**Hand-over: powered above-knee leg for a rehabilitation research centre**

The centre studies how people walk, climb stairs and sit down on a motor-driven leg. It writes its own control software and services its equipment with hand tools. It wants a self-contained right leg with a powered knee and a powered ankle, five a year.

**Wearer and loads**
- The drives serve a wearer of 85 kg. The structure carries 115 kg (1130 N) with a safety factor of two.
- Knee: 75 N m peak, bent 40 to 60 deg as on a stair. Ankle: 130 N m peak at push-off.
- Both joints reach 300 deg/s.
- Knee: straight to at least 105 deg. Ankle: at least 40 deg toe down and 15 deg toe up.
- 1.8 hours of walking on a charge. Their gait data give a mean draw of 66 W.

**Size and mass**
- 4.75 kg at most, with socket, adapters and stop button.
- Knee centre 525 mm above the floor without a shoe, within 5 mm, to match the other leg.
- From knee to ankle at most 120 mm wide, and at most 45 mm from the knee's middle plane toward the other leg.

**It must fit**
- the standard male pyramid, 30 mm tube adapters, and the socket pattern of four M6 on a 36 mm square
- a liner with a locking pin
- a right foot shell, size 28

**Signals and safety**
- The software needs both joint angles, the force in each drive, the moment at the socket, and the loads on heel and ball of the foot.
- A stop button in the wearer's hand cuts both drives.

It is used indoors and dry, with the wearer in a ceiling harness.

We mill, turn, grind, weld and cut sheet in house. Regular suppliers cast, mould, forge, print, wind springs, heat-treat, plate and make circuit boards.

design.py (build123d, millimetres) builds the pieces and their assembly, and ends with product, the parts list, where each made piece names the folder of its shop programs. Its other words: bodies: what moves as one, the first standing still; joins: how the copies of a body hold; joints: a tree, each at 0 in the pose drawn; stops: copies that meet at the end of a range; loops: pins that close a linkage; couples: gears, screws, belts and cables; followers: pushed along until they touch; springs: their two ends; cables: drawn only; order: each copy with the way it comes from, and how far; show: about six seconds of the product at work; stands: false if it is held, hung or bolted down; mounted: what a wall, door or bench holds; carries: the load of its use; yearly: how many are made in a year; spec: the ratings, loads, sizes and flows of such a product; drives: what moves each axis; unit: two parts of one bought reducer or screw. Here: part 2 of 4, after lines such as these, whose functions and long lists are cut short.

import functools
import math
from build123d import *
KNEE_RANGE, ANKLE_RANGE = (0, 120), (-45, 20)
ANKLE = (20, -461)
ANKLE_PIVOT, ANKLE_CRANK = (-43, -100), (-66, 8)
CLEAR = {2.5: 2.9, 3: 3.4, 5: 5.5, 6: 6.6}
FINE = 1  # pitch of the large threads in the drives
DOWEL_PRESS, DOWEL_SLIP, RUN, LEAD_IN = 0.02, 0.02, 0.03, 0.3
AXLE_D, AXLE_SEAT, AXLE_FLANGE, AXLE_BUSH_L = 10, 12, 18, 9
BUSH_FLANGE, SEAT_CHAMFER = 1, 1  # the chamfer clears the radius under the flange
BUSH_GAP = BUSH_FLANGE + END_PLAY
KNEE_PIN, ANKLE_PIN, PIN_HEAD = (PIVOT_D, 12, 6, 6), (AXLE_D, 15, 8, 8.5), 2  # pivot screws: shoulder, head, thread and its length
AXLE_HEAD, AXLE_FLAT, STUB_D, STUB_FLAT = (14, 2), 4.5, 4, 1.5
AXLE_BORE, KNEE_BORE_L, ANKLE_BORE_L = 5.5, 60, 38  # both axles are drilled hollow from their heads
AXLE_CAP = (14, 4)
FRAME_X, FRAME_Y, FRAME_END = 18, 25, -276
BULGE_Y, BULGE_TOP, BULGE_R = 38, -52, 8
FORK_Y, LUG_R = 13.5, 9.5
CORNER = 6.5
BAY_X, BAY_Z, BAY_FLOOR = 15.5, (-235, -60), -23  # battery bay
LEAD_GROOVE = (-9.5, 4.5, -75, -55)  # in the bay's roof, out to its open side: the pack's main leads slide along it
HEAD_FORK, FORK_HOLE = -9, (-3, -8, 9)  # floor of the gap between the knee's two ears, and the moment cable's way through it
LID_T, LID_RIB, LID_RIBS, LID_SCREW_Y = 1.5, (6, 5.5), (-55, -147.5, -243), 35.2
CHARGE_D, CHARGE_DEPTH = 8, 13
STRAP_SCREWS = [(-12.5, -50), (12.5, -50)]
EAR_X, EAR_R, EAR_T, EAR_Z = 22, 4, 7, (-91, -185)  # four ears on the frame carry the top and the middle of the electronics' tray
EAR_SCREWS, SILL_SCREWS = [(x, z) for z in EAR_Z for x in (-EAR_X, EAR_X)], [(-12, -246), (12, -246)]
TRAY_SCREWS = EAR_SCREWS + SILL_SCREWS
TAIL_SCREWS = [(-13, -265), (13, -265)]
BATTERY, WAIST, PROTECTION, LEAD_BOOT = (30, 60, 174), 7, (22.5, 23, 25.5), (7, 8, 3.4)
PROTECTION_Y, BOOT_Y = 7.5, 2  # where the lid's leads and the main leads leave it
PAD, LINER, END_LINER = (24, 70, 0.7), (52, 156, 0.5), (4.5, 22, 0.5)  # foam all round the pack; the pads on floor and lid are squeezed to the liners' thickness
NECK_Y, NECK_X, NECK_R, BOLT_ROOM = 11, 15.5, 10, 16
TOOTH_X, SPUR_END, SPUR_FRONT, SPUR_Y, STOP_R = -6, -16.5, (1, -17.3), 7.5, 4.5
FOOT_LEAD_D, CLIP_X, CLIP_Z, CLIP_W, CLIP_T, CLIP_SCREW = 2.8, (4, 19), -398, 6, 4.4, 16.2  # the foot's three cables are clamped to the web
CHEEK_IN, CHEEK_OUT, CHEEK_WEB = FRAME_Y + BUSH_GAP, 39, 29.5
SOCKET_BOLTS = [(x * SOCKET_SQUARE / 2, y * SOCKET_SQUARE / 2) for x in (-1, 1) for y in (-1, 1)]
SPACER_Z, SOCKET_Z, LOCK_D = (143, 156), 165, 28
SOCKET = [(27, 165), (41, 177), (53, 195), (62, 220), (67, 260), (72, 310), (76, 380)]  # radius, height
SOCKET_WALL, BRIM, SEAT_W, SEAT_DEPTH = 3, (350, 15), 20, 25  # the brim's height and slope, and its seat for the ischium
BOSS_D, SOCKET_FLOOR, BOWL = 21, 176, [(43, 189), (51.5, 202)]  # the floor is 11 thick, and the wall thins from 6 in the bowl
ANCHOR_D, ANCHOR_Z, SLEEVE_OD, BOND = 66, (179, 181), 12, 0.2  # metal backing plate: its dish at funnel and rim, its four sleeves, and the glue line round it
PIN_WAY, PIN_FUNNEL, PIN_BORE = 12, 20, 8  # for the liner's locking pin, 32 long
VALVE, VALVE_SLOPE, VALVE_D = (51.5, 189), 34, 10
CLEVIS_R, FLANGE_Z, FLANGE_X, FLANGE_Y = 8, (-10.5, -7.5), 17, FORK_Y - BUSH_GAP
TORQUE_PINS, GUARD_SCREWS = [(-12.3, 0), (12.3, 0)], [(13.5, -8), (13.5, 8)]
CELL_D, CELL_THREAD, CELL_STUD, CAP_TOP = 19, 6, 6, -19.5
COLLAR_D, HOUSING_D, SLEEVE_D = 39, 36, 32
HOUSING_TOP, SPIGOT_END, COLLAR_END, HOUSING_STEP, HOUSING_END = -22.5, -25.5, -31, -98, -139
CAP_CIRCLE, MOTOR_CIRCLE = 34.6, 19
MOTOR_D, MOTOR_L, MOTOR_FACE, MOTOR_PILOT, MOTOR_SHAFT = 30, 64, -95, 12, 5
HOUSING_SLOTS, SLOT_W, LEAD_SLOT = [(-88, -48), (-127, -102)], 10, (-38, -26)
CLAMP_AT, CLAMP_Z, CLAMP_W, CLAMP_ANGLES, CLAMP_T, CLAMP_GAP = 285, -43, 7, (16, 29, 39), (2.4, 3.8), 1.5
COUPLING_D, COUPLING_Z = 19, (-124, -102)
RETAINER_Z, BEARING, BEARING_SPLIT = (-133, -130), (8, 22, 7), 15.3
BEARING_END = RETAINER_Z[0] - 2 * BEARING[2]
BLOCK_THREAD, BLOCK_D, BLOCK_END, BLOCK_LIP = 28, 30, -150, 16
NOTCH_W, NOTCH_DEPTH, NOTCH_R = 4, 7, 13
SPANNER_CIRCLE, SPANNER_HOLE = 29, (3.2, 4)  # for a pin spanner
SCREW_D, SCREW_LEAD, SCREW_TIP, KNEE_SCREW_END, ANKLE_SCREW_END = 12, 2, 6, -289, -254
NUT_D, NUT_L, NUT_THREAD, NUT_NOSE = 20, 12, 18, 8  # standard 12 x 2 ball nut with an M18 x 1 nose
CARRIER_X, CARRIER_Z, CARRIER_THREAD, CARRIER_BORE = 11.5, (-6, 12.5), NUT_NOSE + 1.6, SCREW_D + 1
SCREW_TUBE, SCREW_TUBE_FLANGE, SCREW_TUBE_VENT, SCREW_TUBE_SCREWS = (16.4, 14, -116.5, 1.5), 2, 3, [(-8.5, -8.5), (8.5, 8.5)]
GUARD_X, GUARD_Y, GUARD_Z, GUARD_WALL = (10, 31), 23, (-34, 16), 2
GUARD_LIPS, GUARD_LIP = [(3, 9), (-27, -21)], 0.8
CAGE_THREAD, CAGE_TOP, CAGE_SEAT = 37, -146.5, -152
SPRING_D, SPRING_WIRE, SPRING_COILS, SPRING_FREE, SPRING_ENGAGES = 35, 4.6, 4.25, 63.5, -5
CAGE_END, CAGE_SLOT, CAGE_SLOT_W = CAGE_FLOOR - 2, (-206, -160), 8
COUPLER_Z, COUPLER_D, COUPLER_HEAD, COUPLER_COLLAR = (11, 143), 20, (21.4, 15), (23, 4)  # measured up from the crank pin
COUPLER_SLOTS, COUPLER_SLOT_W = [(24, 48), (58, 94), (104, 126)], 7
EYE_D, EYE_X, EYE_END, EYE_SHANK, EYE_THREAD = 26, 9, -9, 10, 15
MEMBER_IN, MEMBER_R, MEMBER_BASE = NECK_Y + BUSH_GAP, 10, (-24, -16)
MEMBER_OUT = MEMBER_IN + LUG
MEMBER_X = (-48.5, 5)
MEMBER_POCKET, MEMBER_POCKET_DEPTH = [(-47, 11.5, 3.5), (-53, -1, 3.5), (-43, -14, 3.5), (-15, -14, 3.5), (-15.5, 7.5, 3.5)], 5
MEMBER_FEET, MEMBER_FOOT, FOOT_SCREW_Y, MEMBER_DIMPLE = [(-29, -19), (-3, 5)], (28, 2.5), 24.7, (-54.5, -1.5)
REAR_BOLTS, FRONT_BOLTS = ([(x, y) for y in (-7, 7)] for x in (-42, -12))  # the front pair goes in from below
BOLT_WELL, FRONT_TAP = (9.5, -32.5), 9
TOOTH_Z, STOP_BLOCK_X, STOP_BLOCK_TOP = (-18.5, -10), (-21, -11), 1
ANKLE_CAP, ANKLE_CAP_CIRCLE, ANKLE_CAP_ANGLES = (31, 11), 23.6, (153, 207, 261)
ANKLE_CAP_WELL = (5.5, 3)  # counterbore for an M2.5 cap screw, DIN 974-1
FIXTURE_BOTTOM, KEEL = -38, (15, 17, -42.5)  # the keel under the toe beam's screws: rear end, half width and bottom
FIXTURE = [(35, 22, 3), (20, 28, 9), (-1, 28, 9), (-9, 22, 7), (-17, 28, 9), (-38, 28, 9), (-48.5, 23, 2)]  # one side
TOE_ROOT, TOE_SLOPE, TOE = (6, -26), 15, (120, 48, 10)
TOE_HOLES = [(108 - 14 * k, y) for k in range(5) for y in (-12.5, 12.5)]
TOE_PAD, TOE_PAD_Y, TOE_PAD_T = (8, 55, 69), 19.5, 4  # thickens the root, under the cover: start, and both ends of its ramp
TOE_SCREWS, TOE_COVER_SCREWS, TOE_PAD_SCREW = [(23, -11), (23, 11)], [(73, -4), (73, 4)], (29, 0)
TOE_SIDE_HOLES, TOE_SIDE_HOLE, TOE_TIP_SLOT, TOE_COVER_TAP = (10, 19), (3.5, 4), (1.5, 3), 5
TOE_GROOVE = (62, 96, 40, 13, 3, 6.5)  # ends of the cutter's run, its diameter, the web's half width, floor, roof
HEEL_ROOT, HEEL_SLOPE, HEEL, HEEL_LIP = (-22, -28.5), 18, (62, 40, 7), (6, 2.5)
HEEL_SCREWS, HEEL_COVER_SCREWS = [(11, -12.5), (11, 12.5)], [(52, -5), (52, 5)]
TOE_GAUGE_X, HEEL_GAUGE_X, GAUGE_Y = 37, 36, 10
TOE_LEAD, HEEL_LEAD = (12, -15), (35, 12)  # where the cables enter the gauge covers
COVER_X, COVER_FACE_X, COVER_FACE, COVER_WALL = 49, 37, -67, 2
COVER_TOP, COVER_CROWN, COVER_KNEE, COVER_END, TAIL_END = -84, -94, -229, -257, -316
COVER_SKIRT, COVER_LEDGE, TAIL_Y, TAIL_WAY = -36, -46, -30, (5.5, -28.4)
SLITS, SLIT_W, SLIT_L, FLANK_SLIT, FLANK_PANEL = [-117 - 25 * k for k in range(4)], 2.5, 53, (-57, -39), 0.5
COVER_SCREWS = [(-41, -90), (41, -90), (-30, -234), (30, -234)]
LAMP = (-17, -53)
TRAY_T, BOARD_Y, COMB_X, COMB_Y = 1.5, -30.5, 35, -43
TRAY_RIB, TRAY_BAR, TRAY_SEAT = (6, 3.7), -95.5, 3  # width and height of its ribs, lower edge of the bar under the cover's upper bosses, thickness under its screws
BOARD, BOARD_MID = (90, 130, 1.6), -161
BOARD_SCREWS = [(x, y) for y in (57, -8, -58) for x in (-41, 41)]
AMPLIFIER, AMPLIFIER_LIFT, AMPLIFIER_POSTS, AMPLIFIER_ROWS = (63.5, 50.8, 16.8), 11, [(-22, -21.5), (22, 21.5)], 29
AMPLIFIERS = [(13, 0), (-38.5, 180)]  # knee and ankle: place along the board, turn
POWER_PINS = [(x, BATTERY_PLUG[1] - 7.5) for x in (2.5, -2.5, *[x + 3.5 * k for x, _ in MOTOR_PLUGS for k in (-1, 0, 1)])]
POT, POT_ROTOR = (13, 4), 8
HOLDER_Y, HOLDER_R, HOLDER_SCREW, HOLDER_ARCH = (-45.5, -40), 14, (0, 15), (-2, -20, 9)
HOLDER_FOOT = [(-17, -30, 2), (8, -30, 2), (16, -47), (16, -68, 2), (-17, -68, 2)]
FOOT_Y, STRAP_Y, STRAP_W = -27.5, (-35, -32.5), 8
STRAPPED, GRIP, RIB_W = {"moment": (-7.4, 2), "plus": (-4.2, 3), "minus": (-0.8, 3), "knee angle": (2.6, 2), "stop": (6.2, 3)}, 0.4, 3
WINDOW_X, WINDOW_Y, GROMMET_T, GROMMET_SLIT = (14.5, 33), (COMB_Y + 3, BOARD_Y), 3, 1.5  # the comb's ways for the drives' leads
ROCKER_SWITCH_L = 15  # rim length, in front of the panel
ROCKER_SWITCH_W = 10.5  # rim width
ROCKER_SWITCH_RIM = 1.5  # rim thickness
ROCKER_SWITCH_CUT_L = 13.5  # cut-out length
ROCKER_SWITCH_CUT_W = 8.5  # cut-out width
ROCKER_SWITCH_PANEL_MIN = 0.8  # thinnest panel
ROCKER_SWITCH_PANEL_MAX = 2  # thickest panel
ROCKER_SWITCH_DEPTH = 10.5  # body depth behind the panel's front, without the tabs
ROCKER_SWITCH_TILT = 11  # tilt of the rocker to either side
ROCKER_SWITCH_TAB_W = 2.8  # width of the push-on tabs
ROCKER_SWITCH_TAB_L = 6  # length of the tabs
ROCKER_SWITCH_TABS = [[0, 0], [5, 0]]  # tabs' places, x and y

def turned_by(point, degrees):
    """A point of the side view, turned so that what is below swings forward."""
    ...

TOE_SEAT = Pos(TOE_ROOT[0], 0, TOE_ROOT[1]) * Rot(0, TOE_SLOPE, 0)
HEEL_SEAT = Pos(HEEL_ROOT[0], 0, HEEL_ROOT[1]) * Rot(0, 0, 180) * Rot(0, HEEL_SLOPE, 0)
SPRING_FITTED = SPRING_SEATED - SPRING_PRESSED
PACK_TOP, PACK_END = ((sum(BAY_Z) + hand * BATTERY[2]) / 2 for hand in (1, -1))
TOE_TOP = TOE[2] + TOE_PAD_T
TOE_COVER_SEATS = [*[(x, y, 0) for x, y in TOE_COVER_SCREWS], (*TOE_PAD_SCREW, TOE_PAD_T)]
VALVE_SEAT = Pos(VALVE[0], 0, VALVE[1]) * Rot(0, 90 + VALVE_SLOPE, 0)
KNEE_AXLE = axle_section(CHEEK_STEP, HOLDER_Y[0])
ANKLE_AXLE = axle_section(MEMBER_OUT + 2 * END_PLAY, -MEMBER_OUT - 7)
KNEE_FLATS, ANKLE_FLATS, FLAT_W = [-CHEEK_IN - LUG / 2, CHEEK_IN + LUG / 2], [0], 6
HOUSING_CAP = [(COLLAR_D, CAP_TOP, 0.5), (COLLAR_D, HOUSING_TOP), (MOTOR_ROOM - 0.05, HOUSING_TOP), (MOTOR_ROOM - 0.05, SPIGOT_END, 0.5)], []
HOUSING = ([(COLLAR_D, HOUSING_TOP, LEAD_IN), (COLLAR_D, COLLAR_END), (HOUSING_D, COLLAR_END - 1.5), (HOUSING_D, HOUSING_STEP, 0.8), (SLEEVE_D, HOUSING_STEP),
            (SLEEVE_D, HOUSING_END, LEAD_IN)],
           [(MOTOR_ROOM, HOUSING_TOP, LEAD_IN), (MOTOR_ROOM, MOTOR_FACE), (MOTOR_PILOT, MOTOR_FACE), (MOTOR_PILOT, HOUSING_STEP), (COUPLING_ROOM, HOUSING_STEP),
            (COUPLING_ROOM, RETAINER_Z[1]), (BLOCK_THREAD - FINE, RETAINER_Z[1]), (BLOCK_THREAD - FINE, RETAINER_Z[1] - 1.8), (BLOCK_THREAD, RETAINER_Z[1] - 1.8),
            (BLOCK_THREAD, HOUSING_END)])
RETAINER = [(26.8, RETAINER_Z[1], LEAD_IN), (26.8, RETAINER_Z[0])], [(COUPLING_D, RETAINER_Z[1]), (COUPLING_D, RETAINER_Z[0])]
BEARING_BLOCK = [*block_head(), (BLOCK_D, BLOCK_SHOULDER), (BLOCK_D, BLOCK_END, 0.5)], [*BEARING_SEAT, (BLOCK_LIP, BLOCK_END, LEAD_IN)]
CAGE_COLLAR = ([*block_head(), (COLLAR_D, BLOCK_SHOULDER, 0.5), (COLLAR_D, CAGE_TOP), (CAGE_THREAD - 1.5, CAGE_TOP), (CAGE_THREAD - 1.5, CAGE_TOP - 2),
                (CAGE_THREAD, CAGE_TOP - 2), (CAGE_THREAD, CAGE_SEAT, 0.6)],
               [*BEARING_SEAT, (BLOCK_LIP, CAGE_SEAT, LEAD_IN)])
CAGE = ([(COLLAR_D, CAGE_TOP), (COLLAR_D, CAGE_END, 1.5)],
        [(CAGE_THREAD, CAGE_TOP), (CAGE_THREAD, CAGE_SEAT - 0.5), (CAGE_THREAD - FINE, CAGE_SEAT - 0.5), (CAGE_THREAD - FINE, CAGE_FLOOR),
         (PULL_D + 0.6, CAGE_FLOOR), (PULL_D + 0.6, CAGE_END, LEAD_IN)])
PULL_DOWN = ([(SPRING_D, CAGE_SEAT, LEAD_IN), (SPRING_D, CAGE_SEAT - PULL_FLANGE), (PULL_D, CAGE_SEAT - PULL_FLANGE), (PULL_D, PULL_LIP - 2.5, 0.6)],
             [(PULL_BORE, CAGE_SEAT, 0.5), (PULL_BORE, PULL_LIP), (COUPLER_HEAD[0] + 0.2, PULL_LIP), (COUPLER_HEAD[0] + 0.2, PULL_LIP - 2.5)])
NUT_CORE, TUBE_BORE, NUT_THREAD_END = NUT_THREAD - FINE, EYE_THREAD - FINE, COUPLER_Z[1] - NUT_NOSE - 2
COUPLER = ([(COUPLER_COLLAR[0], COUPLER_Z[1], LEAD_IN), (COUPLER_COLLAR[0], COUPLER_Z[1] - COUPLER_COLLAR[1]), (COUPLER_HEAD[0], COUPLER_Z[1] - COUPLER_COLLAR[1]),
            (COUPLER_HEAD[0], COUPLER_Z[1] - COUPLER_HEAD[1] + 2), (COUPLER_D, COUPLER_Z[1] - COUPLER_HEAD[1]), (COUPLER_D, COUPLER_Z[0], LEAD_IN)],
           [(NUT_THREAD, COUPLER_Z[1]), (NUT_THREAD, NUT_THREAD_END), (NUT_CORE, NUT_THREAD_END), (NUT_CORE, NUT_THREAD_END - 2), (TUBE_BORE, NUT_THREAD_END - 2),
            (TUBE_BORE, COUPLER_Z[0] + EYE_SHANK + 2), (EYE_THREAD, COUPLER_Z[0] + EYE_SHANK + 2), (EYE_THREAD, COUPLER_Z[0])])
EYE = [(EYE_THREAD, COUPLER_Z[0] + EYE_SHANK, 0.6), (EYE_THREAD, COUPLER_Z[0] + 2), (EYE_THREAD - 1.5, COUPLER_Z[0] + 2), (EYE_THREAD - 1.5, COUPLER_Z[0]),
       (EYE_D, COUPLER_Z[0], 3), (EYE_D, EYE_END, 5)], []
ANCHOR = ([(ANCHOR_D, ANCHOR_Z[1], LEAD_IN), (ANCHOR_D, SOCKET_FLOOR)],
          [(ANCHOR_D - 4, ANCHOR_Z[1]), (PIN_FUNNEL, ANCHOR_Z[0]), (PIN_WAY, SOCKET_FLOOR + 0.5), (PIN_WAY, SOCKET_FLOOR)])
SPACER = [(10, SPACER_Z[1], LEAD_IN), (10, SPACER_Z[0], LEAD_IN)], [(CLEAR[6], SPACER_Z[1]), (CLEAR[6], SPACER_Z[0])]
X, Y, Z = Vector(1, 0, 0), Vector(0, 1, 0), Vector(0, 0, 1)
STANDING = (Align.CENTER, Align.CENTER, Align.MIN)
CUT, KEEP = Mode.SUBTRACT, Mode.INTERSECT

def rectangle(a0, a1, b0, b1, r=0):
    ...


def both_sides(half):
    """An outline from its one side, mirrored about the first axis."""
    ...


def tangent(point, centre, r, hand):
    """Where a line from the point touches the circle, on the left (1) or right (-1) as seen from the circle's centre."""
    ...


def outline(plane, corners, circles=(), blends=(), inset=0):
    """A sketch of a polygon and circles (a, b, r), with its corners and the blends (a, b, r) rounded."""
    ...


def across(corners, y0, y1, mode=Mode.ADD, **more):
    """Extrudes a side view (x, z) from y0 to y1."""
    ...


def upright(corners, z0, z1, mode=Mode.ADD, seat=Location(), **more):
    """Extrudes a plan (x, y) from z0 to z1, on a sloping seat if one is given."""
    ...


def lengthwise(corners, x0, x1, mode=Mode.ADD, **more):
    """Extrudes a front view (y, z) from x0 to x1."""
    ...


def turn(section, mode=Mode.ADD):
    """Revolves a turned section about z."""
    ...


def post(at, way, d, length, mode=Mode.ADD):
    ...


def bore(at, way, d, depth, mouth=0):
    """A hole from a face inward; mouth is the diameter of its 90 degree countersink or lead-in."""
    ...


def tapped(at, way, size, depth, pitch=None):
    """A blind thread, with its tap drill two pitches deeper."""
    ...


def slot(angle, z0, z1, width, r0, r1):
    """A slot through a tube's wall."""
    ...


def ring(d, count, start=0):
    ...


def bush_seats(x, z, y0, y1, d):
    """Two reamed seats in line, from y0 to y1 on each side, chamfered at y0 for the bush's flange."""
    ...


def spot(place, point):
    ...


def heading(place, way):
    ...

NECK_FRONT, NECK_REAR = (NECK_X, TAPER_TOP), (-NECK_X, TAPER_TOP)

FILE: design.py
def make_socket_spacer():
    with BuildPart() as part:
        turn(SPACER)
    return part.part


def make_socket():
    """The wearer's socket: its thick end is shut in between anchor and plate, and the liner's pin passes it into the lock."""
    brim = Plane((0, 0, BRIM[0]), x_dir=X, z_dir=heading(Rot(-BRIM[1], 0, 0), Z))
    seat = ANCHOR_D / 2 + BOND
    inside = [(seat, ANCHOR_Z[1]), *BOWL, *[(r - SOCKET_WALL, z) for r, z in SOCKET[3:]]]
    with BuildPart() as part:
        with BuildSketch(Plane.XZ):
            with BuildLine():
                Spline(*SOCKET)
                Polyline(SOCKET[-1], (0, SOCKET[-1][1]), (0, SOCKET_Z), SOCKET[0])
            make_face()
        revolve(axis=Axis.Z)
        for drop, reach in ((SEAT_DEPTH, -10), (0, SEAT_W)):
            with BuildSketch(brim.offset(-drop)), PolarLocations(SOCKET[-2][0] / 3 + reach, 1, 135):
                Circle(2 * SOCKET[-2][0] / 3)
        loft()
        split(bisect_by=brim, keep=Keep.BOTTOM)
        for x, y in SOCKET_BOLTS:
            post((x, y, SOCKET_Z), Z, BOSS_D, SOCKET_FLOOR - SOCKET_Z)
        post(VALVE_SEAT.position, heading(VALVE_SEAT, -Z), VALVE_D + 8, 6)
        with BuildSketch(Plane.XZ):
            with BuildLine():
                Spline(*inside)
                Polyline(inside[-1], (0, inside[-1][1]), (0, SOCKET_FLOOR), (seat, SOCKET_FLOOR), inside[0])
            make_face()
        revolve(axis=Axis.Z, mode=CUT)
        bore(VALVE_SEAT.position, heading(VALVE_SEAT, -Z), VALVE_D + 0.2, 10)
        bore((0, 0, SOCKET_Z), Z, PIN_WAY, SOCKET_FLOOR - SOCKET_Z)
        for x, y in SOCKET_BOLTS:
            bore((x, y, SOCKET_Z), Z, SLEEVE_OD + 2 * BOND, SOCKET_FLOOR - SOCKET_Z)
    return part.part


def make_socket_anchor():
    """Backing plate, bedded in epoxy in the socket's end. Its tapped sleeves stand on the socket plate, so that the screws clamp only metal and are tightened from outside;
    its dish takes the liner's end, and its funnel leads the pin to the lock."""
    with BuildPart() as part:
        turn(ANCHOR)
        for x, y in SOCKET_BOLTS:
            post((x, y, SOCKET_Z), Z, SLEEVE_OD, SOCKET_FLOOR - SOCKET_Z)
            bore((x, y, SOCKET_Z), Z, 6, ANCHOR_Z[1] - SOCKET_Z)
    return part.part


# ---- axles
def axle(section, flats, hollow):
    """Flats for the set screws, and a D-shaped stub that turns the potentiometer."""
    with BuildPart() as part:
        turn(section)
        bore((0, 0, section[0][0][1]), -Z, AXLE_BORE, hollow)
        for z in flats:
            upright(rectangle(AXLE_FLAT, AXLE_D, -AXLE_D, AXLE_D), z - FLAT_W / 2, z + FLAT_W / 2, CUT)
        end = section[0][-1][1]
        upright(rectangle(STUB_FLAT, AXLE_D, -AXLE_D, AXLE_D), end, end + POT[1] + 1, CUT)
    return part.part


def make_knee_axle():
    return axle(KNEE_AXLE, KNEE_FLATS, KNEE_BORE_L)


def make_axle_cap():
    """Covers the knee axle's head, toward the other leg; its spigot is glued into the axle's bore."""
    with BuildPart() as part:
        Cylinder(AXLE_CAP[0] / 2, AXLE_CAP[1], align=STANDING)
        fillet(part.edges().sort_by(Axis.Z)[-1], 1)
        post((0, 0, 0), -Z, AXLE_BORE - 2 * BOND, AXLE_CAP[1])
    return part.part


def make_ankle_axle():
    return axle(ANKLE_AXLE, ANKLE_FLATS, ANKLE_BORE_L)


# ---- drives
def clevis(half, pin):
    """Top of a drive: a trunnion block on a flange that takes the load cell's stud, the torque pins and the guard."""
    with BuildPart() as part:
        across(rectangle(-CLEVIS_R, CLEVIS_R, FLANGE_Z[0], 0), -FLANGE_Y, FLANGE_Y)
        post((0, -half, 0), Y, 2 * CLEVIS_R, 2 * half)
        across(rectangle(-FLANGE_X, FLANGE_X, *FLANGE_Z), -FLANGE_Y, FLANGE_Y)
        for hand in (-1, 1):
            if half > FLANGE_Y:
                tapped((0, hand * half, 0), Y * -hand, pin[2], pin[3] + 1.5)
            else:
                bore((0, hand * half, 0), Y * -hand, pin[2], half)
        tapped((0, 0, FLANGE_Z[0]), Z, CELL_THREAD, CELL_STUD + 1.5)
        for points, d in ((TORQUE_PINS, 3 - DOWEL_PRESS), (GUARD_SCREWS, 2.5)):
            for x, y in points:
                bore((x, y, FLANGE_Z[0]), Z, d, FLANGE_Z[1] - FLANGE_Z[0])
    return part.part


def make_knee_clevis():
    return clevis(CHEEK_IN - BUSH_GAP, KNEE_PIN)


def make_ankle_clevis():
    return clevis(FLANGE_Y, ANKLE_PIN)


def make_housing_cap():
    with BuildPart() as part:
        turn(HOUSING_CAP)
        with Locations((0, 0, CAP_TOP)):
            Hole(CELL_THREAD / 2)
            with Locations(TORQUE_PINS):
                Hole(3.2 / 2)
            with PolarLocations(CAP_CIRCLE / 2, 6):
                Hole(CLEAR[2.5] / 2)
    return part.part


def make_motor_housing():
    """The motor stands on the bulkhead; the windows under it reach the coupling's clamp screws."""
    with BuildPart() as part:
        turn(HOUSING)
        for angle in range(0, 360, 90):
            for z0, z1 in HOUSING_SLOTS:
                slot(angle, z0, z1, SLOT_W, 10, COLLAR_D)
        for angle in (90, 270):
            slot(angle, *LEAD_SLOT, SLOT_W, 10, COLLAR_D)
        for x, y in ring(CAP_CIRCLE, 6):
            tapped((x, y, HOUSING_TOP), -Z, 2.5, 5.8)
        for x, y in ring(MOTOR_CIRCLE, 4, 45):
            bore((x, y, MOTOR_FACE), -Z, CLEAR[3], MOTOR_FACE - HOUSING_STEP)
        for way in CLAMP_WAYS:
            bore(way * HOUSING_D / 2 + Z * CLAMP_Z, -way, 2.5, 4)
    return part.part


CLAMP_WAYS = [heading(Rot(0, 0, CLAMP_AT + hand * CLAMP_ANGLES[1]), X) for hand in (-1, 1)]


def make_lead_clamp():
    """A saddle that squeezes the knee drive's leads against its housing, so that their flexing ends short of the motor and the load cell."""
    with BuildPart() as part:
        r, (groove, _, end) = HOUSING_D / 2, CLAMP_ANGLES
        for way in CLAMP_WAYS:
            post(way * (r - 1) + Z * CLAMP_Z, way, 5.4, CLAMP_T[0] + 1)
        for r0, r1, half, mode in ((r, r + CLAMP_T[0] - 0.3, end, Mode.ADD), (r, r + CLAMP_T[1], groove + 4, Mode.ADD), (r - 2, r + CLAMP_GAP, groove, CUT)):
            section = outline(Plane.XZ.rotated((0, 0, CLAMP_AT - half)), rectangle(r0, r1, CLAMP_Z - CLAMP_W / 2, CLAMP_Z + CLAMP_W / 2))
            revolve(section, Axis.Z, 2 * half, mode=mode)
        bore((0, 0, CLAMP_Z - CLAMP_W), Z, HOUSING_D, 2 * CLAMP_W)
        for way in CLAMP_WAYS:
            bore(way * (r - 1) + Z * CLAMP_Z, way, CLEAR[2.5], CLAMP_T[1] + 1)
    return part.part


def make_bearing_retainer():
    with BuildPart() as part:
        turn(RETAINER)
    return part.part


def make_bearing_block():
    """Holds the knee screw's bearings; a hook spanner takes it by the notches."""
    with BuildPart() as part:
        turn(BEARING_BLOCK)
        with BuildSketch(Plane.XY.offset(BLOCK_END)):
            with PolarLocations(NOTCH_R + 2 * NOTCH_W, 6, 30):
                SlotOverall(4 * NOTCH_W, NOTCH_W)
        extrude(amount=NOTCH_DEPTH, mode=CUT)
    return part.part


def make_cage_collar():
    """Holds the ankle screw's bearings, and carries the spring cage; a face spanner takes it by the two holes."""
    with BuildPart() as part:
        turn(CAGE_COLLAR)
        for x, y in ring(SPANNER_CIRCLE, 2):
            bore((x, y, CAGE_SEAT), Z, *SPANNER_HOLE)
    return part.part


def make_spring_cage():
    with BuildPart() as part:
        turn(CAGE)
        for angle in range(30, 390, 60):
            slot(angle, *CAGE_SLOT, CAGE_SLOT_W, 15, COLLAR_D)
    return part.part


def make_pull_down():
    """A sleeve that hangs in the spring: from 5 degrees toe down the coupler's collar draws it down by its lip."""
    with BuildPart() as part:
        turn(PULL_DOWN)
    return part.part


def make_spring():
    """38 N/mm, with ground ends; at full toe-up it pushes 1140 N and is 5 mm from solid."""
    with BuildPart() as part:
        Cylinder(SPRING_D / 2, SPRING_FITTED, align=STANDING)
        Cylinder(SPRING_D / 2 - SPRING_WIRE, SPRING_FITTED, align=STANDING, mode=CUT)
    return part.part


def make_coupler():
    """Tube from the ankle's ball nut to the rod eye; the screw's free end runs inside it."""
    with BuildPart() as part:
        turn(COUPLER)
        for angle in range(0, 360, 90):
            for z0, z1 in COUPLER_SLOTS:
                slot(angle, z0, z1, COUPLER_SLOT_W, 4, COUPLER_D)
    return part.part


def make_rod_eye():
    with BuildPart() as part:
        turn(EYE)
        upright(rectangle(-EYE_X, EYE_X, -NECK_Y, NECK_Y), EYE_END, COUPLER_Z[0] + EYE_SHANK, KEEP)
        bore((0, -NECK_Y, 0), Y, ANKLE_PIN[2], 2 * NECK_Y)
    return part.part


def make_nut_carrier():
    """The knee's ball nut screws into its top, and it swings between the frame's front lugs."""
    with BuildPart() as part:
        upright(rectangle(-CARRIER_X, CARRIER_X, -FLANGE_Y, FLANGE_Y, 3), CARRIER_Z[0], -CARRIER_Z[0])
        post((0, 0, -CARRIER_Z[0]), Z, 2 * CARRIER_X - 1, CARRIER_Z[1] + CARRIER_Z[0])
        bore((0, 0, CARRIER_Z[1]), -Z, NUT_THREAD, CARRIER_THREAD)
        bore((0, 0, CARRIER_Z[1]), -Z, NUT_CORE, CARRIER_THREAD + FINE)
        bore((0, 0, CARRIER_Z[1]), -Z, CARRIER_BORE, CARRIER_Z[1] - CARRIER_Z[0])
        for hand in (-1, 1):
            bore((0, hand * FLANGE_Y, 0), Y * -hand, KNEE_PIN[2], FLANGE_Y)
        for x, y in SCREW_TUBE_SCREWS:
            tapped((x, y, CARRIER_Z[0]), Z, 2.5, 5)
    return part.part


def make_screw_tube():
    """Hangs under the nut carrier and covers the knee screw's free end; the hole in its floor lets the air in and out."""
    with BuildPart() as part:
        (d, inside, end, floor), top = SCREW_TUBE, CARRIER_Z[0]
        upright(rectangle(-CARRIER_X, CARRIER_X, -CARRIER_X, CARRIER_X, 3), top - SCREW_TUBE_FLANGE, top)
        post((0, 0, top), -Z, d, top - end)
        bore((0, 0, top), -Z, inside, top - end - floor)
        bore((0, 0, end), Z, SCREW_TUBE_VENT, 2 * floor)
        for x, y in SCREW_TUBE_SCREWS:
            bore((x, y, top), -Z, CLEAR[2.5], SCREW_TUBE_FLANGE)
    return part.part


def make_drive_guard():
    """Bumper over a drive's load cell and cap, screwed by its shelf to the clevis."""
    with BuildPart() as part:
        for wall, mode in ((0, Mode.ADD), (GUARD_WALL, CUT)):
            x, y = GUARD_X[1] - wall, GUARD_Y - wall
            with BuildPart(mode=mode) as skin:
                upright([(0, -y), (x, -y, 19 - wall), (x, y, 19 - wall), (0, y)], GUARD_Z[0] + wall, GUARD_Z[1] - wall)
                fillet([e for e in skin.edges() if e.center().X > 1 and abs(e.center().Z - sum(GUARD_Z) / 2) > 15], 7 - wall)
        for z0, z1 in GUARD_LIPS:
            for out, mode in ((GUARD_LIP, Mode.ADD), (-GUARD_WALL, CUT)):
                x, y = GUARD_X[1] + out, GUARD_Y + out
                upright([(0, -y), (x, -y, 19 + out), (x, y, 19 + out), (0, y)], z0, z1, mode)
        upright([(0, -GUARD_Y + 1), (GUARD_X[1] - 1, -GUARD_Y + 1, 18), (GUARD_X[1] - 1, GUARD_Y - 1, 18), (0, GUARD_Y - 1)], FLANGE_Z[1], FLANGE_Z[1] + 3)
        split(bisect_by=Plane.YZ.offset(GUARD_X[0]))
        bore((0, 0, GUARD_Z[0]), Z, COLLAR_D + 1, -GUARD_Z[0] + CAP_TOP + 3)
        for x, y in GUARD_SCREWS:
            bore((x, y, FLANGE_Z[1]), Z, CLEAR[2.5], 3)
            bore((x, y, GUARD_Z[1]), -Z, 5, 5)
    return part.part


# ---- foot
ANKLE_CAP_SCREWS = [turned_by((ANKLE_CAP_CIRCLE / 2, 0), angle) for angle in ANKLE_CAP_ANGLES]
FOOT_SCREWS = [(sum(foot) / 2, y) for foot in MEMBER_FEET for y in (-FOOT_SCREW_Y, FOOT_SCREW_Y)]
# the neck's back at full toe-down, from the ankle's eye upward
RAMP = [turned_by((x - ANKLE[0], z - ANKLE[1]), -ANKLE_RANGE[0]) for x, z in (tangent(NECK_REAR, ANKLE, LUG_R, 1), NECK_REAR)]

def make_ankle_member():
    """A channel on the foot: its two plates carry the ankle axle in front and the crank pin behind, and the block between them stops the ankle both ways."""
    with BuildPart() as part:
        rise = math.atan2(ANKLE_CRANK[1], -ANKLE_CRANK[0])
        dx, dz = MEMBER_R * math.sin(rise), MEMBER_R * math.cos(rise)
        toe, instep = (MEMBER_X[1], MEMBER_BASE[0]), (MEMBER_X[0], -9)
        across([(ANKLE_CRANK[0] + dx, ANKLE_CRANK[1] + dz), (dx, dz), (0, 0), tangent(toe, (0, 0), MEMBER_R, 1), toe, (MEMBER_X[0], MEMBER_BASE[0]), (*instep, 12),
                tangent(instep, ANKLE_CRANK, MEMBER_R, -1), ANKLE_CRANK], -MEMBER_OUT, MEMBER_OUT, circles=[(0, 0, MEMBER_R), (*ANKLE_CRANK, MEMBER_R)])
        for x0, x1 in MEMBER_FEET:
            upright(rectangle(x0, x1, -MEMBER_FOOT[0], MEMBER_FOOT[0]), MEMBER_BASE[0], MEMBER_BASE[0] + MEMBER_FOOT[1])
        for x0, x1, floor in ((-90, 20, STOP_BLOCK_TOP), (-90, STOP_BLOCK_X[0], MEMBER_BASE[1]), (STOP_BLOCK_X[1], 20, TOOTH_Z[1]), (TOOTH_X, 20, TOOTH_Z[0])):
            upright(rectangle(x0, x1, -MEMBER_IN, MEMBER_IN, STOP_R), floor, 30, CUT)
        across([*RAMP, (0, RAMP[1][1]), (0, RAMP[0][1])], -MEMBER_IN, MEMBER_IN, CUT)
        for hand in (-1, 1):
            across(MEMBER_POCKET, hand * (MEMBER_OUT - MEMBER_POCKET_DEPTH), hand * MEMBER_OUT, CUT)
            for x, z in ANKLE_CAP_SCREWS:
                tapped((x, hand * MEMBER_OUT, z), Y * -hand, 2.5, 6)
            bore((MEMBER_DIMPLE[0], hand * MEMBER_OUT, MEMBER_DIMPLE[1]), Y * -hand, 2.5, 4)
        for x, z in ((0, 0), ANKLE_CRANK):
            bush_seats(x, z, MEMBER_IN, MEMBER_OUT, AXLE_SEAT)
        for points, d, depth in ((REAR_BOLTS, CLEAR[5], MEMBER_BASE[1] - MEMBER_BASE[0]), (FOOT_SCREWS, CLEAR[3], MEMBER_FOOT[1])):
            for x, y in points:
                bore((x, y, MEMBER_BASE[0]), Z, d, depth)
        for x, y in FRONT_BOLTS:
            tapped((x, y, MEMBER_BASE[0]), Z, 5, FRONT_TAP)
    return part.part


def make_foot_fixture():
    """Centre of the foot: a sloping seat on top for the toe beam, a sloping channel underneath for the heel beam."""
    with BuildPart() as part:
        upright(both_sides(FIXTURE), FIXTURE_BOTTOM, MEMBER_BASE[0])
        upright(both_sides([(KEEL[0], KEEL[1], 6), (FIXTURE[0][0], KEEL[1])]), KEEL[2], FIXTURE_BOTTOM)
        upright(rectangle(-0.2, 40, -30, 30), 0, 20, CUT, TOE_SEAT)
        upright(rectangle(-0.3, 50, -HEEL[1] / 2 - 0.1, HEEL[1] / 2 + 0.1, 4.5), -20, 0, CUT, HEEL_SEAT)
        for points, d in ((REAR_BOLTS, 5), (FRONT_BOLTS, CLEAR[5])):
            for x, y in points:
                bore((x, y, MEMBER_BASE[0]), -Z, d, MEMBER_BASE[0] - FIXTURE_BOTTOM)
        for x, y in FRONT_BOLTS:
            bore((x, y, FIXTURE_BOTTOM), Z, BOLT_WELL[0], BOLT_WELL[1] - FIXTURE_BOTTOM)
        for x, y in FOOT_SCREWS:
            tapped((x, y, MEMBER_BASE[0]), -Z, 3, 6.5)
        for seat, screws, way, d in ((TOE_SEAT, TOE_SCREWS, -Z, 6), (HEEL_SEAT, HEEL_SCREWS, Z, 5)):
            for x, y in screws:
                bore(spot(seat, (x, y, 0)), heading(seat, way), d, 13)
    return part.part


def make_toe_beam():
    """Cantilever under the ball of the foot, thick at its root, and lightened by two rows of holes and a groove in each edge; 190 MPa with the wearer on its tip."""
    with BuildPart() as part:
        length, width, height = TOE
        start, crest, end = TOE_PAD
        upright(both_sides([(0, width / 2, 2), (length, width / 2, 14)]), 0, height)
        upright(both_sides([(start, TOE_PAD_Y, 3), (end, TOE_PAD_Y)]), height, TOE_TOP)
        across([(crest, TOE_TOP), (end, height), (end, TOE_TOP)], -TOE_PAD_Y, TOE_PAD_Y, CUT)
        x0, x1, d, web, floor, roof = TOE_GROOVE
        with BuildSketch(Plane.XY.offset(floor)):
            with Locations([((x0 + x1) / 2, hand * (web + d / 2)) for hand in (-1, 1)]):
                SlotCenterToCenter(x1 - x0, d)
            with Locations((length - TOE_TIP_SLOT[0] + d / 2, 0)):
                SlotCenterToCenter(TOE_TIP_SLOT[1], d, rotation=90)
        extrude(amount=roof - floor, mode=CUT)
        for points, d, mouth in ((TOE_HOLES, 10, 0), (TOE_SCREWS, CLEAR[6], 13.5)):
            for x, y in points:
                bore((x, y, TOE_TOP), -Z, d, TOE_TOP, mouth)
        for x, y, z in TOE_COVER_SEATS:  # blind, so that no thread reaches the underside, which is in tension
            tapped((x, y, height + z), -Z, 2.5, TOE_COVER_TAP)
        bore((TOE_GAUGE_X, 0, TOE_TOP), -Z, 3.5, TOE_TOP)  # way for the lower gauges' wires
        for hand in (-1, 1):
            for x in TOE_SIDE_HOLES:
                bore((x, hand * width / 2, height / 2), Y * -hand, *TOE_SIDE_HOLE)
    return part.part


def make_heel_beam():
    with BuildPart() as part:
        length, width, height = HEEL
        upright(both_sides([(0, width / 2, 5), (length, width / 2, 10)]), -height - HEEL_LIP[1], 0)
        upright(rectangle(-1, length - HEEL_LIP[0], -width, width), -height - HEEL_LIP[1], -height, CUT)
        for x, y in HEEL_SCREWS:
            bore((x, y, -height), Z, CLEAR[5], height, 11.3)
        for x, y in HEEL_COVER_SCREWS:
            bore((x, y, -height), Z, 2.5, height)
        bore((HEEL_GAUGE_X, 0, -height), Z, 3.5, height)  # way for the lower gauges' wires
    return part.part


def gauge_cover(side, half, room, screws=(), lead=None):
    """A lid over a beam's gauges, lying on z = 0. room: its side view; screws: place and height of seat; lead: where a slit from its root grips the cable."""
    with BuildPart() as part:
        across(side, -half, half)
        upright(rectangle(side[0][0], side[-1][0], -half, half, 5), 0, 20, KEEP)
        with BuildPart(mode=CUT):
            across(room, 3 - half, half - 3)
            upright(both_sides([(room[0][0], half - 3, 3), (room[-1][0], half - 3, 1)]), 0, 20, KEEP)
        for x, y, z in screws:
            if z:
                post((x, y, z), Z, 8, 2)
            bore((x, y, z), Z, CLEAR[2.5], 2)
            bore((x, y, z + 2), Z, 5.2, 10)
        if lead:
            (x, y), r = lead, (FOOT_LEAD_D - GRIP) / 2
            upright(rectangle(0, x, y - r, y + r), side[1][1] - 3, 20, CUT, circles=[(x, y, r)])
    return part.part


def flat_room(x0, x1, height):
    return [(x0, 0), (x0, height), (x1, height), (x1, 0)]


def make_toe_cover():
    start, crest, end = TOE_PAD
    room = [(start - 0.5, 0), (start - 0.5, TOE_PAD_T + 1.5), (crest + 2, TOE_PAD_T + 1.5), (end + 0.5, 0.5), (end + 0.5, 0)]
    return gauge_cover([(5, 0), (5, 7.5, 2), (62, 7.5, 15), (78, 2.5), (78, 0)], 23, room, TOE_COVER_SEATS, TOE_LEAD)


def make_heel_cover():
    return gauge_cover([(28.5, 0), (28.5, 8, 1.5), (48, 8, 18), (60, 1.5), (60, 0)], 19, flat_room(31, 46, 5), [(x, y, 0) for x, y in HEEL_COVER_SCREWS], HEEL_LEAD)


def make_toe_undercover():
    return gauge_cover([(31.5, 0), (31.5, 3.2), (66, 3.2), (76, 1.2), (76, 0)], 22, flat_room(33.5, 45, 1.8))


def make_heel_undercover():
    return gauge_cover([(19, 0), (19, 1.2), (27, 3), (50, 3), (50, 0)], 18, flat_room(29, 44, 1.6))


def make_ankle_cap():
    """Covers one end of the ankle axle; the outer one holds the potentiometer, and grips its cable in the slit."""
    with BuildPart() as part:
        d, height = ANKLE_CAP
        Cylinder(d / 2, height, align=STANDING)
        fillet(part.edges().sort_by(Axis.Z)[-1], 2.5)
        bore((0, 0, 0), Z, AXLE_HEAD[0] + 1.5, 3)
        half = POT[0] / 2 + 0.1
        upright(rectangle(-half, half, -half, half), 0, 3 + POT[1], CUT)
        bore((0, 0, 0), Z, POT_ROTOR + 1, 3.8 + POT[1])
        upright(rectangle((GRIP - FOOT_LEAD_D) / 2, (FOOT_LEAD_D - GRIP) / 2, 0, d), 0, 3 + POT[1], CUT)
        for x, y in ANKLE_CAP_SCREWS:
            bore((x, y, 0), Z, CLEAR[2.5], height)
            bore((x, y, height), -Z, *ANKLE_CAP_WELL)
    return part.part


# ---- covers and board
COVER_OUTLINE = [(-COVER_X, COVER_TOP, 5), (COVER_X, COVER_TOP, 5), (COVER_X, COVER_KNEE - 5, 6), (FRAME_X, COVER_END), (-FRAME_X, COVER_END), (-COVER_X, COVER_KNEE - 5, 6)]


def cover_body(wall):
    """The cover's outside, or with a wall the room in it."""
    with BuildPart() as part:
        across(COVER_OUTLINE, -FRAME_Y, COVER_FACE, inset=wall)
        upright([(-COVER_X - 1, 0), (-COVER_X - 1, COVER_SKIRT + 2.5), (-COVER_FACE_X, COVER_FACE, 7), (COVER_FACE_X, COVER_FACE, 7), (COVER_X + 1, COVER_SKIRT + 2.5), (COVER_X + 1, 0)],
                COVER_END - 5, COVER_TOP + 5, KEEP, inset=wall)
        lengthwise([(0, COVER_TOP + 5), (COVER_LEDGE + 3, COVER_TOP + 5), (COVER_LEDGE, COVER_CROWN, 2), (COVER_FACE - 0.5, COVER_CROWN, 8), (COVER_FACE - 0.5, COVER_KNEE, 6),
                    (TAIL_Y + 4, COVER_END - 3), (0, COVER_END - 3)], -60, 60, KEEP, inset=wall)
    return part.part


def make_electronics_cover():
    """Hood over the board, with cooling slits; its tail covers the foot's leads, and a rib between its screws clamps them."""
    with BuildPart() as part:
        skin = cover_body(0)
        add(skin)
        across(rectangle(-FRAME_X, FRAME_X, TAIL_END, COVER_END + 4, 2), -FRAME_Y, TAIL_Y)
        add(cover_body(COVER_WALL), mode=CUT)
        with BuildPart():
            for x, z in COVER_SCREWS:
                post((x, BOARD_Y, z), -Y, 9.4, 45)
            add(skin, mode=KEEP)
        for x, z in COVER_SCREWS:
            bore((x, BOARD_Y, z), -Y, CLEAR[3], 2)
            bore((x, BOARD_Y - 2, z), -Y, 6.4, 45)
        for z in SLITS:
            across(rectangle(-SLIT_L / 2, SLIT_L / 2, z - SLIT_W / 2, z + SLIT_W / 2, 1), COVER_FACE, COVER_FACE + 4, CUT)
            lengthwise(rectangle(*FLANK_SLIT, z - SLIT_W / 2, z + SLIT_W / 2, 1), -COVER_X, COVER_X, CUT)
        with BuildPart(mode=CUT):
            lengthwise(rectangle(*FLANK_SLIT, SLITS[-1], SLITS[0]), -COVER_X, COVER_X)
            add(cover_body(FLANK_PANEL), mode=CUT)
        upright(rectangle(-COMB_X - 0.3, COMB_X + 0.3, COMB_Y - 0.3, 0), COVER_TOP - 4, COVER_TOP, CUT)
        upright(rectangle(-TAIL_WAY[0], TAIL_WAY[0], TAIL_WAY[1], 0), TAIL_END, COVER_END + 10, CUT)
        upright(rectangle(-TAIL_WAY[0], TAIL_WAY[0], TAIL_WAY[1], -FRAME_Y - FOOT_LEAD_D + GRIP), TAIL_SCREWS[0][1] - RIB_W / 2, TAIL_SCREWS[0][1] + RIB_W / 2)
        for x, z in TAIL_SCREWS:
            bore((x, TAIL_Y, z), Y, CLEAR[3], 5)
            bore((x, TAIL_Y, z), Y, 6.2, 1.5)
        bore((*LAMP, COVER_CROWN), -Z, 5.1, COVER_WALL)
    return part.part


def make_board_tray():
    """Back of the electronics box: a bar across its top and a rib round its edge lead the cover's and the board's bosses to six screws in the frame. The comb guides the leads in."""
    with BuildPart() as part:
        face, crest, edge = -FRAME_Y - TRAY_T, -FRAME_Y - TRAY_RIB[1], COVER_WALL + 0.3
        across(COVER_OUTLINE, -FRAME_Y, crest, inset=edge)
        across([c[:2] for c in COVER_OUTLINE], face, crest, CUT, inset=edge + TRAY_RIB[0])
        for z0, z1, y in ((TRAY_BAR, COVER_TOP, BOARD_Y), *[(z - 4.5, z + 4.5, crest) for z in (EAR_Z[1], SILL_SCREWS[0][1])]):
            across(rectangle(-COVER_X, COVER_X, z0, z1), face, y)
        across(COVER_OUTLINE, -FRAME_Y, BOARD_Y, KEEP, inset=edge)
        upright(rectangle(-COMB_X, COMB_X, COMB_Y, -FRAME_Y), COVER_TOP - 3.5, COVER_TOP)
        upright(rectangle(-13, 13, COMB_Y, face, 1), COVER_TOP, COVER_TOP + 6)
        for x0, x1 in ((-WINDOW_X[1], -WINDOW_X[0]), (-11, 11.5), WINDOW_X):
            upright(rectangle(x0, x1, *WINDOW_Y, 2), COVER_TOP - 4, COVER_TOP + 6, CUT)
        across(rectangle(-TAIL_WAY[0] - 1, TAIL_WAY[0] + 1, COVER_END, COVER_KNEE - 6), -FRAME_Y, crest, CUT)
        for x, z in TRAY_BOSSES:
            post((x, face, z), -Y, 7.6, face - BOARD_Y)
            bore((x, BOARD_Y, z), Y, 4, -FRAME_Y - BOARD_Y)
        for x, z in TRAY_SCREWS:
            bore((x, -FRAME_Y, z), -Y, CLEAR[3], TRAY_SEAT)
            bore((x, -FRAME_Y - TRAY_SEAT, z), -Y, 6.2, -FRAME_Y - TRAY_SEAT - BOARD_Y)
    return part.part


TRAY_BOSSES = COVER_SCREWS + [(x, BOARD_MID + y) for x, y in BOARD_SCREWS]
AMPLIFIER_PLACES = [Pos(0, y, BOARD[2]) * Rot(0, 0, angle) for y, angle in AMPLIFIERS]
AMPLIFIER_SCREWS = [tuple(spot(place, (x, y, 0)))[:2] for place in AMPLIFIER_PLACES for x, y in AMPLIFIER_POSTS]


def make_board():
    with BuildPart() as part:
        upright(rectangle(-BOARD[0] / 2, BOARD[0] / 2, -BOARD[1] / 2, BOARD[1] / 2, 2), 0, BOARD[2])
        for points, d in ((BOARD_SCREWS, 3.2), (AMPLIFIER_SCREWS, 2.7), (POWER_PINS, 1.9)):
            with Locations([(x, y, BOARD[2]) for x, y in points]):
                Hole(d / 2)
    return part.part


HOLDER_ARM = [(-15, -38, 2), (-9, -38, 2), (-9, -22, 3), (8, -22, 2), (HOLDER_R, 0), (4, 19, 3), (-4, 19, 3), (-HOLDER_R, 0)]


def make_potentiometer_holder():
    """Reaches from the frame round the outer cheek, and holds the knee's potentiometer on the axle's end, glued onto the floor of its pocket."""
    with BuildPart() as part:
        across(HOLDER_FOOT, -FRAME_Y, FOOT_Y)
        across(rectangle(-15, -9, -38, -30, 2), FOOT_Y, HOLDER_Y[1])
        across(HOLDER_ARM, *HOLDER_Y, circles=[(0, 0, HOLDER_R + 0.5)])
        half = POT[0] / 2 + 0.1
        across(rectangle(-half, half, -half, half), HOLDER_Y[0], HOLDER_Y[0] + POT[1], CUT)
        across(rectangle(2, 5, -23, 0), HOLDER_Y[0], HOLDER_Y[0] + 2.6, CUT)
        for x, z, d in ((0, 0, POT_ROTOR + 1), HOLDER_ARCH, (*HOLDER_SCREW, 3.5)):
            bore((x, HOLDER_Y[0], z), Y, d, HOLDER_Y[1] - HOLDER_Y[0])
        for x, z in STRAP_SCREWS:
            post((x, FOOT_Y, z), -Y, 6.6, FOOT_Y - STRAP_Y[1])
            bore((x, -FRAME_Y, z), -Y, CLEAR[3], -FRAME_Y - STRAP_Y[1])
    return part.part


def make_potentiometer_lid():
    with BuildPart() as part:
        across([(-HOLDER_R, -20, 2), (8.5, -20, 2), *HOLDER_ARM[4:]], HOLDER_Y[0], HOLDER_Y[0] - 2, circles=[(0, 0, HOLDER_R + 0.5)])
        bore((0, HOLDER_Y[0], 0), -Y, POT_ROTOR + 1, 0.6)
        bore((HOLDER_ARCH[0], HOLDER_Y[0], HOLDER_ARCH[1]), -Y, HOLDER_ARCH[2], 2)
        bore((HOLDER_SCREW[0], HOLDER_Y[0], HOLDER_SCREW[1]), -Y, CLEAR[2.5], 2)
    return part.part


def make_cable_strap():
    with BuildPart() as part:
        (x0, z), (x1, _) = STRAP_SCREWS
        across(rectangle(x0 - 3.5, x1 + 3.5, z - STRAP_W / 2, z + STRAP_W / 2, 3), *STRAP_Y)
        across(rectangle(x0 + 3.7, x1 - 3.7, z - RIB_W / 2, z + RIB_W / 2), STRAP_Y[1], FOOT_Y - 2 + GRIP)
        for lane, d in STRAPPED.values():
            if d > 2:
                upright(rectangle(lane - d / 2 - 0.3, lane + d / 2 + 0.3, FOOT_Y - d + GRIP, FOOT_Y), z - RIB_W, z + RIB_W, CUT)
        for x in (x0, x1):
            bore((x, STRAP_Y[0], z), Y, CLEAR[3], STRAP_Y[1] - STRAP_Y[0])
    return part.part


def make_lead_grommet():
    """Fills a window of the comb; its slit grips one drive's leads, so that their flexing ends short of the plugs."""
    with BuildPart() as part:
        x, y = (WINDOW_X[1] - WINDOW_X[0]) / 2, (WINDOW_Y[1] - WINDOW_Y[0]) / 2
        upright(rectangle(-x, x, -y, y, 2), 0, GROMMET_T)
        upright(rectangle(-x, x - 1.5, -GROMMET_SLIT / 2, GROMMET_SLIT / 2), 0, GROMMET_T, CUT)
    return part.part


def make_fork_grommet():
    """Keeps the moment cable, which flexes with the knee, off the edges of its hole in the frame."""
    with BuildPart() as part:
        post((0, 0, 0), Z, FORK_HOLE[2], GROMMET_T)
        upright(rectangle(-GROMMET_SLIT, FORK_HOLE[2], -GROMMET_SLIT / 2, GROMMET_SLIT / 2), 0, GROMMET_T, CUT)
    return part.part


# ---- bought units
def make_motor_stator():
    with BuildPart() as part:
        turn(([(MOTOR_D, MOTOR_FACE + MOTOR_L, 0.5), (MOTOR_D, MOTOR_FACE, 0.5), (MOTOR_PILOT - RUN, MOTOR_FACE), (MOTOR_PILOT - RUN, MOTOR_FACE - 1.5)], []))
        bore((0, 0, MOTOR_FACE - 1.5), Z, MOTOR_SHAFT + 0.06, MOTOR_L - 3)
        bore((0, 0, MOTOR_FACE + 8), Z, 14, MOTOR_L - 20)
        for x, y in ring(MOTOR_CIRCLE, 4, 45):
            bore((x, y, MOTOR_FACE), Z, 3, 4.5)
    return part.part


def make_motor_rotor():
    with BuildPart() as part:
        post((0, 0, MOTOR_FACE - 17), Z, MOTOR_SHAFT, MOTOR_L + 12)
        post((0, 0, MOTOR_FACE + 8.1), Z, 13.4, MOTOR_L - 20.2)
    return part.part


def make_coupling():
    """Helical beam coupling with a clamp hub at each end."""
    with BuildPart() as part:
        bottom, top = COUPLING_Z
        middle = (bottom + top) / 2
        turn(([(COUPLING_D, top, 0.4), (COUPLING_D, bottom, 0.4)], [(MOTOR_SHAFT, top), (MOTOR_SHAFT, middle), (SCREW_TIP, middle), (SCREW_TIP, bottom)]))
        for k in range(-2, 3):
            turn(([(COUPLING_D, middle + 1.6 * k + 0.25), (COUPLING_D, middle + 1.6 * k - 0.25)], [(12, middle + 1.6 * k + 0.25), (12, middle + 1.6 * k - 0.25)]), CUT)
        for z in (top - 3.2, bottom + 3.2):
            bore((COUPLING_D / 2, 5.5, z), -X, 4.5, 6)
    return part.part


def ball_screw(end):
    with BuildPart() as part:
        tip, journal = sum(COUPLING_Z) / 2 - 1, RETAINER_Z[0] + 7
        turn(([(SCREW_TIP, tip, LEAD_IN), (SCREW_TIP, journal), (BEARING[0], journal, 0.5), (BEARING[0], BEARING_END), (SCREW_D, BEARING_END), (SCREW_D, end, 0.8)], []))
    return part.part


def make_ball_nut():
    """Its shoulder lies on z = 0, with the threaded nose below; a pin spanner takes it by the hole in its side."""
    with BuildPart() as part:
        turn(([(NUT_D, NUT_L, 0.5), (NUT_D, 0, LEAD_IN), (NUT_THREAD, 0), (NUT_THREAD, -NUT_NOSE, 0.5)], [(SCREW_D + 0.1, NUT_L), (SCREW_D + 0.1, -NUT_NOSE)]))
        bore((0, -NUT_D / 2, NUT_L / 2), Y, SPANNER_HOLE[0], 2)
    return part.part


def bearing_ring(inner, outer):
    with BuildPart() as part:
        turn(([(outer, BEARING[2], LEAD_IN), (outer, 0, LEAD_IN)], [(inner, BEARING[2], LEAD_IN), (inner, 0, LEAD_IN)]))
    return part.part


def flanged_bush(d, seat, flange, length):
    with BuildPart() as part:
        end = BUSH_FLANGE - length
        turn(([(flange, BUSH_FLANGE), (flange, 0), (seat, 0), (seat, end, LEAD_IN)], [(d, BUSH_FLANGE, LEAD_IN), (d, end)]))
    return part.part


def make_load_cell():
    with BuildPart() as part:
        turn(([(CELL_D, FLANGE_Z[0], 1), (CELL_D, CAP_TOP, 1)], []))
        post((0, 0, CAP_TOP - CELL_STUD), Z, CELL_THREAD, FLANGE_Z[0] - CAP_TOP + 2 * CELL_STUD)
        for hand in (-1, 1):
            post((0, 0, (FLANGE_Z[0] + CAP_TOP) / 2), Y * hand, 3.5, CELL_D / 2 + 2.5)
    return part.part


def make_potentiometer():
    with BuildPart() as part:
        Box(POT[0], POT[0], POT[1], align=STANDING)
        Hole(POT_ROTOR / 2 + 0.05)
    return part.part


def make_potentiometer_rotor():
    with BuildPart() as part:
        Cylinder(POT_ROTOR / 2, POT[1], align=STANDING)
        with BuildSketch():
            Circle(STUB_D / 2)
            split(bisect_by=Plane.YZ.offset(STUB_FLAT + 0.02), keep=Keep.BOTTOM)
        extrude(amount=POT[1], mode=CUT)
    return part.part


def make_battery():
    """The lid's middle rib lies in its waist; its main leads leave the boot on its top lying flat, and lead the way into the bay."""
    with BuildPart() as part:
        side, waist, boot = BAY_FLOOR + LINER[2], LID_RIBS[1], sum(LEAD_GROOVE[:2]) / 2
        across(rectangle(-BATTERY[0] / 2, BATTERY[0] / 2, PACK_END, PACK_TOP, CORNER - LINER[2]), side, side + BATTERY[1])
        across(rectangle(BATTERY[0] / 2 - PROTECTION[0], BATTERY[0] / 2, PACK_END - PROTECTION[2], PACK_END + 2 * CORNER, CORNER - LINER[2]), PROTECTION_Y - PROTECTION[1], PROTECTION_Y)
        across(rectangle(-BAY_X, BAY_X, waist - WAIST / 2, waist + WAIST / 2), BULGE_Y - LID_RIB[1] - LINER[2], BULGE_Y, CUT)
        across(rectangle(boot - LEAD_BOOT[0] / 2, boot + LEAD_BOOT[0] / 2, PACK_TOP - 1, PACK_TOP + LEAD_BOOT[2], 1), BOOT_Y, BOOT_Y + LEAD_BOOT[1])
    return part.part


def make_rocker_switch_housing():
    with BuildPart() as housing:
        with Locations((0, 0, ROCKER_SWITCH_RIM / 2)):
            Box(ROCKER_SWITCH_L, ROCKER_SWITCH_W, ROCKER_SWITCH_RIM)
        fillet(housing.edges().filter_by(Axis.Z), 1)
        chamfer(housing.faces().sort_by(Axis.Z)[-1].edges(), 0.5)
        with Locations((0, 0, -ROCKER_SWITCH_DEPTH / 2)):
            Box(ROCKER_SWITCH_CUT_L - 0.3, ROCKER_SWITCH_CUT_W - 0.3, ROCKER_SWITCH_DEPTH)
        with BuildSketch(Plane.XZ):  # snap wedges at both ends; their slopes take every panel thickness
            end = ROCKER_SWITCH_CUT_L / 2 - 0.2
            Polygon((end, -ROCKER_SWITCH_PANEL_MIN), (end + 0.75, -ROCKER_SWITCH_PANEL_MAX - 0.4), (end, -ROCKER_SWITCH_DEPTH * 0.65), align=None)
            mirror(about=Plane.YZ)
        extrude(amount=ROCKER_SWITCH_CUT_W * 0.22, both=True)
        with Locations((0, 0, -2.5 - ROCKER_SWITCH_L / 10)):  # well for the rocker
            Box(ROCKER_SWITCH_CUT_L - 2.3, ROCKER_SWITCH_CUT_W - 1.7, ROCKER_SWITCH_L, align=(Align.CENTER, Align.CENTER, Align.MIN), mode=Mode.SUBTRACT)
        with Locations(Location((0, 0, ROCKER_SWITCH_RIM / 2), (90, 0, 0))):
            Cylinder(0.65, ROCKER_SWITCH_CUT_W - 0.8, mode=Mode.SUBTRACT)  # the rocker's pivots snap in here
        with Locations(*[(x, y, -ROCKER_SWITCH_DEPTH - ROCKER_SWITCH_TAB_L / 2) for x, y in ROCKER_SWITCH_TABS]):
            Box(0.8, ROCKER_SWITCH_TAB_W, ROCKER_SWITCH_TAB_L)
        with Locations(*[Location((x, y, -ROCKER_SWITCH_DEPTH - ROCKER_SWITCH_TAB_L * 0.6), (0, 90, 0)) for x, y in ROCKER_SWITCH_TABS]):
            Cylinder(ROCKER_SWITCH_TAB_W / 7, 2, mode=Mode.SUBTRACT)
    return housing.part


def make_rocker_switch_rocker():
    r, slope = ROCKER_SWITCH_CUT_L / 2 - 1.3, math.tan(math.radians(ROCKER_SWITCH_TILT))
    top = ROCKER_SWITCH_RIM / 2 + 0.3  # height of the V's bottom above the pivot
    with BuildPart() as level:
        with BuildSketch(Plane.XZ):
            Circle(r)
            Polygon((0, top), (r, top + r * slope), (r, -2), (-r, -2), (-r, top + r * slope), align=None, mode=Mode.INTERSECT)
        extrude(amount=ROCKER_SWITCH_CUT_W / 2 - 1, both=True)
        with Locations(Location((0, 0, 0), (90, 0, 0))):
            Cylinder(0.6, ROCKER_SWITCH_CUT_W - 0.9)
        with BuildSketch(Plane(Location((0.55 * r, 0, top + 0.55 * r * slope), (0, -ROCKER_SWITCH_TILT, 0)))):
            Rectangle(r * 0.4, 0.6)  # I: on
        extrude(amount=-0.2, mode=Mode.SUBTRACT)
        with BuildSketch(Plane(Location((-0.55 * r, 0, top + 0.55 * r * slope), (0, ROCKER_SWITCH_TILT, 0)))):
            Circle(r * 0.2)  # O: off
            Circle(r * 0.2 - 0.5, mode=Mode.SUBTRACT)
        extrude(amount=-0.2, mode=Mode.SUBTRACT)
    with BuildPart() as rocker:
        with Locations(Location((0, 0, ROCKER_SWITCH_RIM / 2), (0, -ROCKER_SWITCH_TILT, 0))):
            add(level.part)
    return rocker.part


def make_charge_socket():
    """Its flange lies on z = 0."""
    with BuildPart() as part:
        turn(([(10, 2, 0.4), (10, 0), (CHARGE_D, 0), (CHARGE_D, -8), (6.5, -8), (6.5, -CHARGE_DEPTH)], []))
        bore((0, 0, 2), -Z, 5.7, 9.5)
        post((0, 0, -7.5), Z, 2, 8.5)
    return part.part


def make_socket_valve():
    """Lets the air out as the liner goes in; its head lies on z = 0."""
    with BuildPart() as part:
        turn(([(7, 6, 0.5), (7, 3.5), (VALVE_D + 5, 3.5, 0.8), (VALVE_D + 5, 0), (VALVE_D, 0), (VALVE_D, -4.5)], []))
        bore((0, 0, -4.5), Z, 5, 6)
    return part.part
